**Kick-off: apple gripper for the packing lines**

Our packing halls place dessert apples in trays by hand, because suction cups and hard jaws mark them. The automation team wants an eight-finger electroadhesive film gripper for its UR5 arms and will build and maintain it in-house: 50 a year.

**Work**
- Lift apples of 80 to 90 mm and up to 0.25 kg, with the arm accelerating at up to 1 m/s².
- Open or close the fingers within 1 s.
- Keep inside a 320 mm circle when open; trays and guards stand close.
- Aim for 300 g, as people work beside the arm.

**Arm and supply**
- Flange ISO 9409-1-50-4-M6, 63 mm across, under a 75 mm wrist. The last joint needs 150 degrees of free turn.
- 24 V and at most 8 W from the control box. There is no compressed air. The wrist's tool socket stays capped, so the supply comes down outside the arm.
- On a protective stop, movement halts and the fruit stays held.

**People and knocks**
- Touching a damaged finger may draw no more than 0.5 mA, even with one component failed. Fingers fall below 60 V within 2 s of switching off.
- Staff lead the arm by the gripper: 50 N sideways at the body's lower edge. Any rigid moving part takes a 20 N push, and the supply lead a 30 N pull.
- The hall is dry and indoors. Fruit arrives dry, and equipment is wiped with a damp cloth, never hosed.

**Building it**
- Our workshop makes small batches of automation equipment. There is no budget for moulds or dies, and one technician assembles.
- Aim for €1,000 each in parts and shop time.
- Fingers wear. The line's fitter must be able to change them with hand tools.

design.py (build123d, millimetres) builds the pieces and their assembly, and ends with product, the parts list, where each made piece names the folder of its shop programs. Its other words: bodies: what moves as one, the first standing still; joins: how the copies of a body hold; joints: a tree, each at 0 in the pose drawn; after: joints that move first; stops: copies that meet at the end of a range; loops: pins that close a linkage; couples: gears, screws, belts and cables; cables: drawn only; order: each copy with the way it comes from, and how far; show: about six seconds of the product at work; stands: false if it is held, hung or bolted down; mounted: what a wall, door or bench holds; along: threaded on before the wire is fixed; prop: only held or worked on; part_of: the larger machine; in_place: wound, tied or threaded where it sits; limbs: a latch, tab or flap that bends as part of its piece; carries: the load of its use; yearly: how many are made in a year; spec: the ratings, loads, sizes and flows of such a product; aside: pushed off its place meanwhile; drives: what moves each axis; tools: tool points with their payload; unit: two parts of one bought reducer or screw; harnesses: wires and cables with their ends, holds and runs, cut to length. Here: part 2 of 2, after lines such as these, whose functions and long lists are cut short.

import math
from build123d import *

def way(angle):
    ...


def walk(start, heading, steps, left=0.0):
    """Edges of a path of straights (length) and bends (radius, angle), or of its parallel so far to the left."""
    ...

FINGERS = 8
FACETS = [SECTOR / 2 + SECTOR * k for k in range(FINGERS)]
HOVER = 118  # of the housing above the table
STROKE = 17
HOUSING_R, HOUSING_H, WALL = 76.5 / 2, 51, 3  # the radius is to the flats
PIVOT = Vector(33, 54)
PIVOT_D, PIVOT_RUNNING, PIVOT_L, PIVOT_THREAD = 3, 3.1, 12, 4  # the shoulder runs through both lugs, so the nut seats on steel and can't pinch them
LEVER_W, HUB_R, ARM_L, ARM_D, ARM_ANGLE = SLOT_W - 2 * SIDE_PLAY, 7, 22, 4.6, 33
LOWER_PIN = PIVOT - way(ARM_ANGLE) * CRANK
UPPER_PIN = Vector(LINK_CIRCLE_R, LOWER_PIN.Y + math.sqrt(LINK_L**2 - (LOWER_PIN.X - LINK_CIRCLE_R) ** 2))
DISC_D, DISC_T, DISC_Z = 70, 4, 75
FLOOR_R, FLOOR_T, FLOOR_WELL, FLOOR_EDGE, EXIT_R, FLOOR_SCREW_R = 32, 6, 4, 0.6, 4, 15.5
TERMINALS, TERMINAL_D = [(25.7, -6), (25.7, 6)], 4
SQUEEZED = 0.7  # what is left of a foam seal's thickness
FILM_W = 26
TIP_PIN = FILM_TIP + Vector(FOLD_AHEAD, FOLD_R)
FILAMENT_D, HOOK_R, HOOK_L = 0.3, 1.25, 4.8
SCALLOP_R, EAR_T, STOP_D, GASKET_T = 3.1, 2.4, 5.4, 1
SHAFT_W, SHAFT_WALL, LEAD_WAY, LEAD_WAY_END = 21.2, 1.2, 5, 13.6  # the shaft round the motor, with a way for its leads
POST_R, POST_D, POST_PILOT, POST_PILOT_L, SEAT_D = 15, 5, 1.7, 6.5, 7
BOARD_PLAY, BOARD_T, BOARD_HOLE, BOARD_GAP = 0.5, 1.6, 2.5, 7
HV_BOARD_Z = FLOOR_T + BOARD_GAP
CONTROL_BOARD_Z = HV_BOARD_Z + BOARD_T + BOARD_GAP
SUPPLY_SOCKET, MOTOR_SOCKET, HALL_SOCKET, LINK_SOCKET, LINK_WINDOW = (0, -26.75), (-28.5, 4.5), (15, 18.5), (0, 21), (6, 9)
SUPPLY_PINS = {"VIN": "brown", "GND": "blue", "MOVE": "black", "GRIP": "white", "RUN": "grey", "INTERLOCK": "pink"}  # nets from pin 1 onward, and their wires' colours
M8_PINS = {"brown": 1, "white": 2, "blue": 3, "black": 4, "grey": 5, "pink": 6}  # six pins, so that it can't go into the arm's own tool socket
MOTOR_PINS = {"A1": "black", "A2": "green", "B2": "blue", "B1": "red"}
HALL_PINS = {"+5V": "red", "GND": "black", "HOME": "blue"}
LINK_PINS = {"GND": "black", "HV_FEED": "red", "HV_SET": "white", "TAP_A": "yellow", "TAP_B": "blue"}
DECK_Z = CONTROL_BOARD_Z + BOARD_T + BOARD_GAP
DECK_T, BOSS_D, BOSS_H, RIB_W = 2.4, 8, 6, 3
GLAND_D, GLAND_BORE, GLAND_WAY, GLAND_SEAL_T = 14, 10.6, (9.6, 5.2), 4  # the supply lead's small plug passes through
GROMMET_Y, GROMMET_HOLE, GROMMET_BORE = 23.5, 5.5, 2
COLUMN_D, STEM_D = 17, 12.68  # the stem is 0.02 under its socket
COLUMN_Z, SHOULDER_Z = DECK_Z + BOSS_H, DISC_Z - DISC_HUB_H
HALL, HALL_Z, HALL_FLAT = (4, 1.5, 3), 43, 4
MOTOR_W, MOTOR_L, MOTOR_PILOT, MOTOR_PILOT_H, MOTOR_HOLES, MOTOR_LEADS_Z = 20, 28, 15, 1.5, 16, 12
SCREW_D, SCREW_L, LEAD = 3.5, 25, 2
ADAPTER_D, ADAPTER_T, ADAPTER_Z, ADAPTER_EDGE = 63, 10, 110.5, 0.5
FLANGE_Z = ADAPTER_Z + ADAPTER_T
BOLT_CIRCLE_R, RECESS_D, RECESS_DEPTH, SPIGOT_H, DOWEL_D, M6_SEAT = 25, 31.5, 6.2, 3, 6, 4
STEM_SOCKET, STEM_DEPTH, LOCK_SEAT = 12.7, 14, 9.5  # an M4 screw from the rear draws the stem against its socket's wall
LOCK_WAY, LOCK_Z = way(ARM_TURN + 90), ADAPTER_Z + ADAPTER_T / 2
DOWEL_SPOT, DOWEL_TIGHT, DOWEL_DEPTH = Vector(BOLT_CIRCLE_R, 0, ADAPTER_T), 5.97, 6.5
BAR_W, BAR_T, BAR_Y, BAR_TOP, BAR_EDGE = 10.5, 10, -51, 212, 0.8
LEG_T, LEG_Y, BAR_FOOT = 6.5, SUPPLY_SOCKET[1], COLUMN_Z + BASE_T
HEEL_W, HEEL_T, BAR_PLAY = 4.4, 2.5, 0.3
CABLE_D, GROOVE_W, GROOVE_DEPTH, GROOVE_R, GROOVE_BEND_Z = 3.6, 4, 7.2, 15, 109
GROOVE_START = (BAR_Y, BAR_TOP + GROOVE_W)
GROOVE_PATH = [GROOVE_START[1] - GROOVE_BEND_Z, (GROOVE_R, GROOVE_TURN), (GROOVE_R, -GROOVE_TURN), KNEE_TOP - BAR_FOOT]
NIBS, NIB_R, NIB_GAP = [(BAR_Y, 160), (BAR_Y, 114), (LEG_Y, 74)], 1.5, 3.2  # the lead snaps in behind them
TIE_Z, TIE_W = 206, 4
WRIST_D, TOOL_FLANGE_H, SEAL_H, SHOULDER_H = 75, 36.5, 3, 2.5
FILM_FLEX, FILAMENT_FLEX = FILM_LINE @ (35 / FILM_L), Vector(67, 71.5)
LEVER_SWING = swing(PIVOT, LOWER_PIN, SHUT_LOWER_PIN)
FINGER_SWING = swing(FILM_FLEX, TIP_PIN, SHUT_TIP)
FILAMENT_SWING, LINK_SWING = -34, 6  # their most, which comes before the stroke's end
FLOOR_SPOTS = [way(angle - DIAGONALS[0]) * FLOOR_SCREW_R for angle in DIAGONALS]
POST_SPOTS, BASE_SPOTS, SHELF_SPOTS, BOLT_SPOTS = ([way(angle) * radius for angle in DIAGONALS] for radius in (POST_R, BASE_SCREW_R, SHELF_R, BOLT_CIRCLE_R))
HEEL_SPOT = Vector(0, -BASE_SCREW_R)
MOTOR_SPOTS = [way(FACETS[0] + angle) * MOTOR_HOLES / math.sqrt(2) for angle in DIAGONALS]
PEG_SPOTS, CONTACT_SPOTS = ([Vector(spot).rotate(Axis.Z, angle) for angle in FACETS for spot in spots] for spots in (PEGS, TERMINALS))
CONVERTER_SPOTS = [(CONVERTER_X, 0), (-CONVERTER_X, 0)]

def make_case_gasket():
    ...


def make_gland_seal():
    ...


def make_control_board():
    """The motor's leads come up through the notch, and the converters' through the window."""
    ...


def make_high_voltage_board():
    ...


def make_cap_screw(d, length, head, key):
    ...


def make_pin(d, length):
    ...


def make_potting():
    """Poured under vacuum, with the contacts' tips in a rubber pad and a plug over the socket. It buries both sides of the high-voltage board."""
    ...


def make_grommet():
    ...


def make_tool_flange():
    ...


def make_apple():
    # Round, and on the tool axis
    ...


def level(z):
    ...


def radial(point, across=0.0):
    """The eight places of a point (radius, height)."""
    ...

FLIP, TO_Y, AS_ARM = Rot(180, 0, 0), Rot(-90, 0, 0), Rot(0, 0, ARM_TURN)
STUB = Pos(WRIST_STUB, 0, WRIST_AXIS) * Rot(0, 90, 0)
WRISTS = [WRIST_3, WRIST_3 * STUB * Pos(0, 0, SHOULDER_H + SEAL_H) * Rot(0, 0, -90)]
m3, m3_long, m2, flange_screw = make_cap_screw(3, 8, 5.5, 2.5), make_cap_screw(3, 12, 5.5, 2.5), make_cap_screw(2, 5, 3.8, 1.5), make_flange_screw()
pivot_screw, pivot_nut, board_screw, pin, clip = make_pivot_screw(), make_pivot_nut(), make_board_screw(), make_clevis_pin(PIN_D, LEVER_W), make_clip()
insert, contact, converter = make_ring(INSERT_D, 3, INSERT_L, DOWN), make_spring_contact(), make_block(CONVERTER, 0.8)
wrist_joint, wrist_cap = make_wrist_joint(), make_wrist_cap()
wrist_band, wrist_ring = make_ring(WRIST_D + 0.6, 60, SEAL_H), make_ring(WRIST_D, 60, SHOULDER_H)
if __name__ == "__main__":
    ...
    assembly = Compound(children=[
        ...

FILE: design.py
        level(DECK_Z - GASKET_T) * make_case_gasket(),  # Case gasket-1
        level(BAR_FOOT - SQUEEZED * GLAND_SEAL_T) * Pos(SUPPLY_SOCKET) * make_gland_seal(),  # Gland seal-1
        level(CONTROL_BOARD_Z) * make_control_board(),  # Control board-1
        level(HV_BOARD_Z) * make_high_voltage_board(),  # High-voltage board-1
        *[level(HV_BOARD_Z + BOARD_T) * Pos(spot) * converter for spot in CONVERTER_SPOTS],  # Converter
        *[level(HV_BOARD_Z) * Pos(spot) * contact for spot in CONTACT_SPOTS],  # Finger contact
        level(0) * make_potting(),  # Potting-1
        *[level(COLUMN_Z) * Pos(spot) * insert for spot in (*BASE_SPOTS, HEEL_SPOT)],  # Insert
        *[level(COLUMN_Z) * Pos(spot) * FLIP * insert for spot in SHELF_SPOTS],  # Insert
        *[level(FLOOR_T) * Pos(spot) * FLIP * insert for spot in FLOOR_SPOTS],  # Insert
        *[level(FLOOR_T / 2) * Pos(spot) * FLIP * m3 for spot in FLOOR_SPOTS],  # Screw M3
        *[level(BAR_FOOT) * Pos(spot) * m3 for spot in BASE_SPOTS],  # Screw M3
        level(BAR_FOOT + HEEL_T) * Pos(HEEL_SPOT) * m3,  # Screw M3-9
        *[level(DECK_Z - EAR_T) * Pos(spot) * FLIP * m3_long for spot in SHELF_SPOTS],  # Case screw
        *[level(CONTROL_BOARD_Z + BOARD_T) * Pos(spot) * board_screw for spot in POST_SPOTS],  # Board screw
        *[level(BAR_FOOT) * Pos(spot) * m2 for spot in MOTOR_SPOTS],  # Screw M2
        level(LOCK_Z) * AS_ARM * Pos(0, LOCK_SEAT) * TO_Y * make_cap_screw(4, 12, 7, 3),  # Stem screw-1
        *[level(ADAPTER_Z + M6_SEAT) * AS_ARM * Pos(spot) * FLIP * flange_screw for spot in BOLT_SPOTS],  # Flange screw
        level(ADAPTER_Z - DOWEL_DEPTH) * AS_ARM * Pos(DOWEL_SPOT) * make_pin(DOWEL_D, 12),  # Dowel-1
        level(DECK_Z) * Pos(0, GROMMET_Y) * make_grommet(),  # Grommet-1
        level(FLANGE_Z) * AS_ARM * make_tool_flange(),  # Host flange-1
        *[place * wrist_joint for place in WRISTS],  # Host wrist
        *[place * wrist_cap for place in WRISTS],  # Host cap
        *[place * Pos(0, 0, -SEAL_H) * wrist_band for place in WRISTS],  # Host band
        *[place * STUB * wrist_ring for place in WRISTS],  # Host ring
        Location() * make_apple(),  # Apple-1
    ])


# ---------------------------------------------------------------- product

EACH = range(1, FINGERS + 1)
ABOVE, BELOW, FRONT, BACK = [0, 0, 1], [0, 0, -1], [0, -1, 0], [0, 1, 0]
BLACK, TAN = "#26252a plastic", "#b5a385 plastic"
STEPPER = "NEMA 8 linear stepper motor 20 x 28, bipolar 0.24 A 20 ohm 5 mH, 16 mN m, ball bearings, with lead screw 3.5 x 2 and bronze nut"
HOST = "Universal Robots UR5 wrist, the customer's arm that serves as the stand, locked"
HOST_GRAMS = {"flange": 190, "wrist": 1150, "cap": 30, "band": 10, "ring": 30}


def spot(x, y, z):
    return [x, y, HOVER + z]


def at(k, point, across=0.0):
    return list(radial(point, across)[k - 1].position)


def outward(k, slope=0):
    return list(way(FACETS[k - 1]) * way(slope).X + Vector(0, 0, way(slope).Y))


def tangent(k, sign=1):
    return list(way(FACETS[k - 1] + 90) * sign)


def copies(name, first, last):
    return [f"{name}-{n}" for n in range(first, last + 1)]


def combs(k):
    return [f"Inner electrode-{k}", f"Outer electrode-{k}"]


def plies(k):
    return [f"Dielectric-{k}", *combs(k)]


def put(names, side, travel):
    return {"put": [names] if isinstance(names, str) else names, "from": side, "travel": travel}


def made(folder, material, finish, **more):
    return {"folder": folder, "material": material, "finish": finish, **more}


def thread(d, start, end, male=False):
    return {"male": male, "d": d, "pitch": {2: 0.4, 4: 0.7, 6: 1}[d], "from": list(start), "to": list(end)}


def hinge(name, k, on, point, **more):
    return {"name": f"{name} {k}", "type": "hinge", "on": on, "moves": f"{name} {k}", "at": at(k, point), "axis": tangent(k), **more}


def wires(pins, start, end, amps):
    """One AWG28 wire from each pin to its like; amps: of the nets that carry more than a signal."""
    return [[net, f"{start}.{n}", f"{end}.{n}", f"AWG28 {colour}", amps.get(net, 0.01)] for n, (net, colour) in enumerate(pins.items(), 1)]


def in_bar(y, z, how="by"):
    return {how: "Bar-1", "at": spot(0, y, z), "along": BELOW, "after": "Screw M3-9"}


GROOVE_BENDS = [spot(0, *list(edge @ share)[:2]) for edge in walk(GROOVE_START, -90, GROOVE_PATH)[1:3] for share in (0.25, 0.75)]
SUPPLY_AMPS = {"VIN": 0.2, "GND": 0.3, "INTERLOCK": 0.1}
WIRE_Z = DECK_Z - BOARD_GAP / 2
MOTOR_SIDE = way(FACETS[0] + 180)
INSERTS = {"Bridge-1": copies("Insert", 1, 5), "Housing-1": copies("Insert", 6, 9), "Case-1": copies("Insert", 10, 13)}
HOST_COPIES = ["Host flange-1", *[f"Host {name}-{n}" for name in ("wrist", "cap", "band", "ring") for n in (1, 2)]]

product = {
    "name": "Eight-finger electroadhesive film gripper",
    "yearly": 50,
    "part_of": "UR5 robot arm",
    "pieces": {
        "Housing": made("housing", "ABS", BLACK),
        "Bar": made("bar", "PA12", BLACK),
        "Adapter": made("adapter", "aluminium 6061-T6", "black anodised"),
        "Column": made("column", "aluminium 6061-T6", "black anodised", threads=[thread(4, *[LOCK_WAY * side * STEM_D / 2 + Vector(0, 0, LOCK_Z) for side in (1, -1)])]),
        "Bridge": made("bridge", "ABS", BLACK),
        "Case": made("case", "PA12", BLACK),
        "Floor": made("floor", "ABS", BLACK),
        "Disc": made("disc", "PA12", BLACK),
        "Plunger rod": made("rod", "aluminium 6061-T6", "aluminium"),
        "Lever": made("lever", "PA12", BLACK),
        "Link": made("link", "PA12", BLACK),
        "Filament": made("filament", "stainless spring steel 301", "stainless steel", flexible=True),
        "Finger": made("finger", "PET", TAN, flexible=True),
        "Tip tab": made("tip_tab", "PET", "#c9bfb2 plastic", flexible=True),
        "Dielectric": made("dielectric", "PET", TAN, flexible=True),
        "Inner electrode": made("inner_electrode", "copper", "copper", flexible=True),
        "Outer electrode": made("outer_electrode", "copper", "copper", flexible=True),
        "Clamp pad": made("clamp_pad", "foam", "black rubber"),  # these three are closed-cell silicone sponge
        "Case gasket": made("case_gasket", "foam", "black rubber"),
        "Gland seal": made("gland_seal", "foam", "black rubber"),
        "Control board": made("control_board", "FR4", "green plastic"),
        "High-voltage board": made("high_voltage_board", "FR4", "green plastic"),
        "Stepper motor": {"bought": STEPPER, "finish": "steel", "grams": 42, "threads": [
            thread(2, (x * MOTOR_HOLES / 2, y * MOTOR_HOLES / 2, 0), (x * MOTOR_HOLES / 2, y * MOTOR_HOLES / 2, -3.5)) for x in (-1, 1) for y in (-1, 1)]},
        "Rotor with lead screw": {"bought": STEPPER, "finish": "stainless steel", "grams": 10},
        "Lead nut": {"bought": STEPPER, "finish": "brass", "material": "phosphor bronze", "grams": 0.8},
        "Converter": {"bought": "potted DC-DC converter, 24 V in, 0 to 2 kV out, 1 W, with control pin; one positive, one negative", "finish": "black plastic", "grams": 5},
        "Potting": {"bought": "soft two-part polyurethane potting resin, 18 kV/mm", "finish": "clear", "material": "TPU"},
        "Finger contact": {"bought": "surface-mount pogo pin 1.6 x 8, gold plated, 0.6 N at 1 mm", "finish": "gold", "material": "brass C360", "grams": 0.1},
        "Hall home switch": {"bought": "Hall switch A3144, 5 V, open collector, with leads", "finish": "black plastic", "grams": 0.2},
        "Magnet": {"bought": "MAGNET 2x1.5"},  # south pole outward: 75 mT at the switch, which needs 35
        "Grommet": {"bought": "rubber grommet 2 x 5.5 x 2.4", "finish": "black rubber", "material": "rubber", "grams": 0.1},
        "Ferrule": {"bought": "flanged crimp sleeve 1.2 x 5", "finish": "steel", "material": "copper", "grams": 0.04},
        "Pivot screw": {"bought": "stainless socket shoulder screw 3 x 12, M2 x 4", "finish": "stainless steel", "material": "stainless steel 304", "grams": 1, "threads": [
            thread(2, (0, 0, -PIVOT_L), (0, 0, -PIVOT_L - PIVOT_THREAD), male=True)]},
        "Pivot nut": {"bought": "ISO10511 M2", "finish": "blackened steel"},
        "Link pin": {"bought": "headed clevis pin 2 x 8, grooved for an E-clip", "finish": "blackened steel", "grams": 0.23},
        "Cross pin": {"bought": "headed clevis pin 2.5 x 18.5, grooved for an E-clip", "finish": "blackened steel", "grams": 0.8},
        "Clip": {"bought": "DIN6799 1.5", "finish": "blackened steel"},
        "Dowel": {"bought": "ISO2338 6x12"},
        "Board screw": {"bought": "TAPPING 2.2x6.5"},
        "Case screw": {"bought": "ISO4762 M3x12", "finish": "blackened steel"},  # screws whose heads bear on plastic take 0.15 N m
        "Stem screw": {"bought": "ISO4762 M4x12", "finish": "blackened steel"},  # with threadlocker
        "Screw M2": {"bought": "ISO4762 M2x5", "finish": "blackened steel"},
        "Screw M3": {"bought": "ISO4762 M3x8", "finish": "blackened steel"},
        "Flange screw": {"bought": "ISO7380 M6x12", "finish": "blackened steel"},
        "Insert": {"bought": "INSERT M3x4"},
        "Host flange": {"bought": HOST, "finish": "aluminium", "grams": HOST_GRAMS["flange"], "threads": [thread(6, p, (p.X, p.Y, 8)) for p in BOLT_SPOTS]},
        "Host wrist": {"bought": HOST, "finish": "#8f8c86 paint", "grams": HOST_GRAMS["wrist"]},
        "Host cap": {"bought": HOST, "finish": "#86afc4 plastic", "grams": HOST_GRAMS["cap"]},
        "Host band": {"bought": HOST, "finish": "#35322f plastic", "grams": HOST_GRAMS["band"]},
        "Host ring": {"bought": HOST, "finish": "aluminium", "grams": HOST_GRAMS["ring"]},
        "Apple": {"bought": "apple", "finish": "#cf5a28 plastic", "grams": 250, "prop": True},
    },
    "bodies": {
        "frame": ["Housing-1"],
        "plunger": ["Disc-1", "Plunger rod-1", "Lead nut-1", "Magnet-1", "Cross pin-1", *copies("Link pin", 9, 16), *copies("Clip", 9, 17)],
        "rotor": ["Rotor with lead screw-1"],
        **{f"lever {k}": [f"Lever-{k}", f"Link pin-{k}", f"Clip-{k}"] for k in EACH},
        **{f"link {k}": [f"Link-{k}"] for k in EACH},
        **{f"filament {k}": [f"Ferrule-{k}", f"Filament-{k}"] for k in EACH},
        **{f"finger {k}": [f"Tip tab-{k}", f"Finger-{k}", *plies(k)] for k in EACH},
    },
    "joins": [
        ["Lead nut-1", "Plunger rod-1", "glue"], ["Magnet-1", "Plunger rod-1", "glue"], ["Hall home switch-1", "Column-1", "glue"], ["Dowel-1", "Adapter-1", "press"],
        ["Potting-1", "Case-1", "glue"], ["Potting-1", "High-voltage board-1", "glue"],
        *[[name, host, "press"] for host, names in INSERTS.items() for name in names],  # knurled and set hot
        *[[name, "High-voltage board-1", "solder"] for name in copies("Converter", 1, 2) + copies("Finger contact", 1, 16)],
        *[[clip, pin, "snap"] for clip, pin in zip(copies("Clip", 1, 17), [*copies("Link pin", 1, 16), "Cross pin-1"])],
        *[join for k in EACH for join in (
            [f"Filament-{k}", f"Lever-{k}", "glue"], [f"Ferrule-{k}", f"Filament-{k}", "crimp"], [f"Tip tab-{k}", f"Finger-{k}", "glue"],
            [f"Dielectric-{k}", f"Finger-{k}", "glue"], *[[foil, film, "glue"] for foil in combs(k) for film in (f"Finger-{k}", f"Dielectric-{k}")])],
    ],
    "joints": [
        {"name": "plunger", "type": "slide", "on": "frame", "moves": "plunger", "at": spot(0, 0, DISC_Z), "axis": ABOVE, "range": [0, STROKE]},
        {"name": "rotor", "type": "hinge", "on": "frame", "moves": "rotor", "at": spot(0, 0, COLUMN_Z - MOTOR_L / 2), "axis": ABOVE},
        *[hinge("lever", k, "frame", PIVOT, range=[0, LEVER_SWING]) for k in EACH],
        *[hinge("link", k, "plunger", UPPER_PIN, range=[0, LINK_SWING]) for k in EACH],
        *[hinge("filament", k, f"lever {k}", FILAMENT_FLEX, range=[FILAMENT_SWING, 0], flexes=f"Filament-{k}") for k in EACH],
        *[hinge("finger", k, "frame", FILM_FLEX, range=[0, FINGER_SWING], flexes=f"Finger-{k}") for k in EACH],
    ],
    "loops": [
        *[{"between": [f"link {k}", f"lever {k}"], "at": at(k, LOWER_PIN), "axis": tangent(k)} for k in EACH],
        *[{"between": [f"filament {k}", f"finger {k}"], "at": at(k, TIP_PIN, HOOK_L / 2), "axis": tangent(k)} for k in EACH],
        *[{"between": ["frame", f"{ply} tail"], "type": "slot", "at": at(k, Vector(TERMINALS[0][0], FLOOR_T), y), "along": outward(k), "axis": tangent(k)}
          for k in EACH for ply, y in zip(plies(k), (0, TERMINALS[0][1], TERMINALS[1][1]))],  # the tails stay between floor and clamp pad
    ],
    "limbs": [{"name": f"{ply} tail", "of": ply, "box": [[0, -FILM_W, -HOVER], [FILM_FLEX.X, FILM_W, HOVER]], "at": at(k, FILM_FLEX), "axis": tangent(k), "range": [-FINGER_SWING, 0]}
              for k in EACH for ply in plies(k)],  # each runs on unbroken through the bend, with the backing that it is bonded to
    "couples": [{"follows": "rotor", "drive": "plunger", "ratio": -360 / LEAD, "between": ["Rotor with lead screw-1", "Lead nut-1"], "unit": True}],
    "stops": [{"joint": "plunger", "at": 0, "between": ["Disc-1", "Column-1"]}, {"joint": "plunger", "at": STROKE, "between": ["Plunger rod-1", "Column-1"]}],
    # 16 mN m on a lead of 2 mm at 45% gives 22 N, and about half of that at 900 rpm, or 30 mm/s. Filaments, weight and friction ask about 1 N.
    # The motor is to be fed only while it runs: its detent and the screw's friction hold 20 N.
    "drives": [{"joint": "plunger", "by": ["Stepper motor-1", "Rotor with lead screw-1"], "rated": 20, "peak": 22, "speed": 30, "brake": False}],
    "tools": [{"on": "Floor-1", "at": spot(0, 0, -58), "payload_kg": 0.25}],  # the fruit hangs by the films from the floor
    # Rails: 24 V, 0.3 A from the arm's control box, by the supply lead; 12 V, 0.3 A and 5 V, 20 mA from the control board's regulators;
    # +2 kV and -2 kV from the converters, fed through the interlock contact and read back by a tap each; 110 megohms before each pogo pin hold a touch to 0.02 mA.
    # Stepper motor: DRV8848, 0.24 A a phase, motor leads. Home switch: the controller's input HOME, home leads.
    # MOVE and GRIP come from the control box's 24 V outputs; RUN, which wakes the driver, from its safety output. The controller's program is left out
    "harnesses": [
        {"name": "Supply", "after": "Gland seal-1",  # a ready-made lead with its seal on: the small plug passes the gland, and the rest is pressed into the bar from the side
         "ends": {"arm": {"by": "open", "at": spot(0, BAR_Y, BAR_TOP + 12), "out": BELOW},  # it runs on 400 mm, in a loop for the wrist's turn, to its moulded M8 plug
                  "strip": {"by": "strip", "at": spot(0, LEG_Y, DECK_Z + 4.2), "along": BELOW}, "board": {"board": "Control board-1", "ref": "J1"}},
         "holds": {"tie": in_bar(BAR_Y, TIE_Z, "tie"), **{f"nib {n}": in_bar(*nib) for n, nib in enumerate(NIBS, 1)},
                   "gland": {**in_bar(LEG_Y, BAR_FOOT - SQUEEZED * GLAND_SEAL_T / 2), "by": "Gland seal-1"}},
         "runs": [["arm", 18, "tie", 46, "nib 1", 46, "nib 2", 52, *GROOVE_BENDS, "nib 3", 36.7, "gland", 2.9, "strip", 4.6, "board"]],
         "cables": [{"kind": "6x0.08 cable", "d": CABLE_D, "from": "arm", "to": "strip",
                     "cores": [[net, str(M8_PINS[colour]), str(n), colour, SUPPLY_AMPS.get(net, 0.01)] for n, (net, colour) in enumerate(SUPPLY_PINS.items(), 1)]}],
         "wires": wires(SUPPLY_PINS, "strip", "board", SUPPLY_AMPS)},
        {"name": "Motor", "after": "Screw M2-1",
         "ends": {"motor": {"on": "Stepper motor-1", "by": "lead", "at": spot(*list(MOTOR_SIDE * MOTOR_W / 2)[:2], MOTOR_LEADS_Z), "out": list(MOTOR_SIDE), "row": tangent(1), "pitch": 1},
                  "board": {"board": "Control board-1", "ref": "J2"}},
         "runs": [["motor", 38, *[spot(*list(MOTOR_SIDE * r)[:2], z) for r, z in ((LEAD_WAY_END - 1, HV_BOARD_Z + 3), (LEAD_WAY_END - 1, WIRE_Z - 3), (POST_R + 1, WIRE_Z))], "board"]],
         "wires": wires(MOTOR_PINS, "motor", "board", dict.fromkeys(MOTOR_PINS, 0.24))},
        {"name": "Home", "after": "Hall home switch-1",
         "ends": {"switch": {"on": "Hall home switch-1", "by": "lead", "at": spot(0, COLUMN_D / 2, HALL_Z), "out": BACK, "row": [1, 0, 0], "pitch": 1.27},
                  "board": {"board": "Control board-1", "ref": "J3", "fitted_in_place": True}},
         "holds": {"grommet": {"by": "Grommet-1", "at": spot(0, GROMMET_Y, DECK_Z + DECK_T / 2), "along": BELOW}},
         "runs": [["switch", 22, "grommet", 32, spot(-1, 28, WIRE_Z), spot(5, 30, WIRE_Z), spot(8, 26, WIRE_Z), spot(5, 21, WIRE_Z), "board"]],
         "wires": wires(HALL_PINS, "switch", "board", {})},
        {"name": "Converter", "after": "Board screw-1",
         "ends": {"control": {"board": "Control board-1", "ref": "J4"}, "converter": {"board": "High-voltage board-1", "ref": "J1"}},
         "runs": [["control", 13, "converter"]],
         "wires": wires(LINK_PINS, "control", "converter", {"HV_FEED": 0.1, "GND": 0.1})},
    ],
    "order": [
        *[{"group": f"laminate {k}", "steps": [  # laid up flat; the foil is bonded whole, and its two poles are cut where they lie
            {"put": [f"Finger-{k}"]}, put(combs(k), BELOW, 6), put(f"Dielectric-{k}", BELOW, 14)]} for k in EACH],
        {"group": "high voltage", "steps": [
            {"put": ["High-voltage board-1"]}, put(copies("Converter", 1, 2), ABOVE, 10), put(copies("Finger contact", 1, 16), BELOW, 10)]},
        {"group": "electronics", "steps": [
            {"put": ["Case-1"]}, put(INSERTS["Case-1"], BELOW, 8), put("@high voltage", ABOVE, 30), {"put": ["Potting-1"], "in_place": "poured"},
            put("Control board-1", ABOVE, 15), put(copies("Board screw", 1, 4), ABOVE, 15), put("Case gasket-1", ABOVE, 5)]},
        {"group": "rod", "steps": [{"put": ["Plunger rod-1"]}, put("Lead nut-1", BELOW, 10), put("Magnet-1", BACK, 6)]},
        {"group": "drive", "steps": [{"put": ["Stepper motor-1", "Rotor with lead screw-1"]}, put("@rod", ABOVE, 30)]},
        {"group": "core", "steps": [
            {"put": ["Bridge-1"]}, put(INSERTS["Bridge-1"], ABOVE, 8), put("Grommet-1", ABOVE, 10), put("Column-1", ABOVE, 15), put(copies("Screw M3", 5, 8), ABOVE, 15),
            put("@drive", BELOW, 50), put(copies("Screw M2", 1, 4), ABOVE, 15), put("Hall home switch-1", BACK, 8), put("Gland seal-1", ABOVE, 12)]},
        {"group": "housing", "steps": [{"put": ["Housing-1"]}, put(INSERTS["Housing-1"], BELOW, 40)]},
        *[{"group": f"rocker {k}", "steps": [
            {"put": [f"Lever-{k}"]}, put(f"Link-{k}", ABOVE, 15), put(f"Link pin-{k}", tangent(k, -1), 9), put(f"Clip-{k}", outward(k), 4)]} for k in EACH],
        {"group": "linkage", "steps": [  # pinned on the bench, with the disc on its back
            {"put": ["Disc-1"]}, *[step for k in EACH for step in (put(f"@rocker {k}", BELOW, 10), put(f"Link pin-{k + FINGERS}", tangent(k, -1), 8.2))],
            *[put(f"Clip-{k + FINGERS}", outward(k), 4) for k in EACH]]},
        {"group": "gripper", "steps": [
            {"put": ["@electronics"]}, put("@core", ABOVE, 45), put("@housing", ABOVE, 130), put(copies("Case screw", 1, 4), BELOW, 45),
            put("@linkage", ABOVE, 85), put("Cross pin-1", FRONT, 20), put("Clip-17", BELOW, 4),
            *[put(f"Pivot screw-{k}", tangent(k), 16.5) for k in EACH[:-1]], {**put("Pivot screw-8", tangent(8), 16.5), "aside": {"Pivot screw-1": tangent(1, PIVOT_THREAD)}},
            *[put(f"Pivot nut-{k}", tangent(k, -1), 4.2) for k in EACH],
            {"put": ["Bar-1"], "path": [[0, 0, 24], [0, -50, 0]]}, put("Screw M3-9", ABOVE, 50),
            put("Clamp pad-1", BELOW, 12), *[put(f"@laminate {k}", BELOW, 12) for k in EACH], put("Floor-1", BELOW, 55), put(copies("Screw M3", 1, 4), BELOW, 60),
            *[step for k in EACH for step in (put(f"Filament-{k}", outward(k, ARM_ANGLE), 10), put(f"Ferrule-{k}", tangent(k), 8), put(f"Tip tab-{k}", outward(k), 15))]]},
        {"put": HOST_COPIES},
        {"group": "adapter", "steps": [{"put": ["Adapter-1"]}, put("Dowel-1", ABOVE, 12)]},
        put("@adapter", BELOW, 15), put(copies("Flange screw", 1, 4), BELOW, 45),
        put("@gripper", BELOW, 140), put("Stem screw-1", list(LOCK_WAY), 36),
        put("Apple-1", BELOW, 370),
    ],
    "show": [
        {"move": {"plunger": 0}, "seconds": 0.5}, {"move": {"plunger": STROKE}, "seconds": 1}, {"move": {"plunger": STROKE}, "seconds": 1.5},
        {"move": {"plunger": 0}, "seconds": 1}, {"move": {"plunger": STROKE}, "seconds": 1}, {"move": {"plunger": 0}, "seconds": 1},
    ],
    "stands": False,
    "mounted": ["Host ring-2", "Apple-1"],
    # To pick, the arm comes 7 mm lower. Each finger's four strips then cling over 17 x 31 mm: 2.8 N in all at the 0.67 kPa of like films at 3.75 kV, and 3.4 N with the wrap's friction,
    "carries": [{"on": ["Floor-1"], "newtons": 6}],
    "spec": {
        "grams": 300 + HOST_GRAMS["flange"] + 2 * (sum(HOST_GRAMS.values()) - HOST_GRAMS["flange"]),
        "volts": 24, "watts": 8,
        "mates": [["Adapter-1", "PCD 50"]],
        "work": [{"drive": "plunger", "by": "motor", "out": "lever 1", "travel": LEVER_SWING, "newtons": 33, "rated": 20}],  # N mm, at each of the eight levers
        "loads": [{"on": "Housing-1", "newtons": 50, "way": side, "at": spot(-HOUSING_R * side[0], -HOUSING_R * side[1], 0)} for side in ([1, 0, 0], BACK)],  # a hand that leads the arm
    },
}
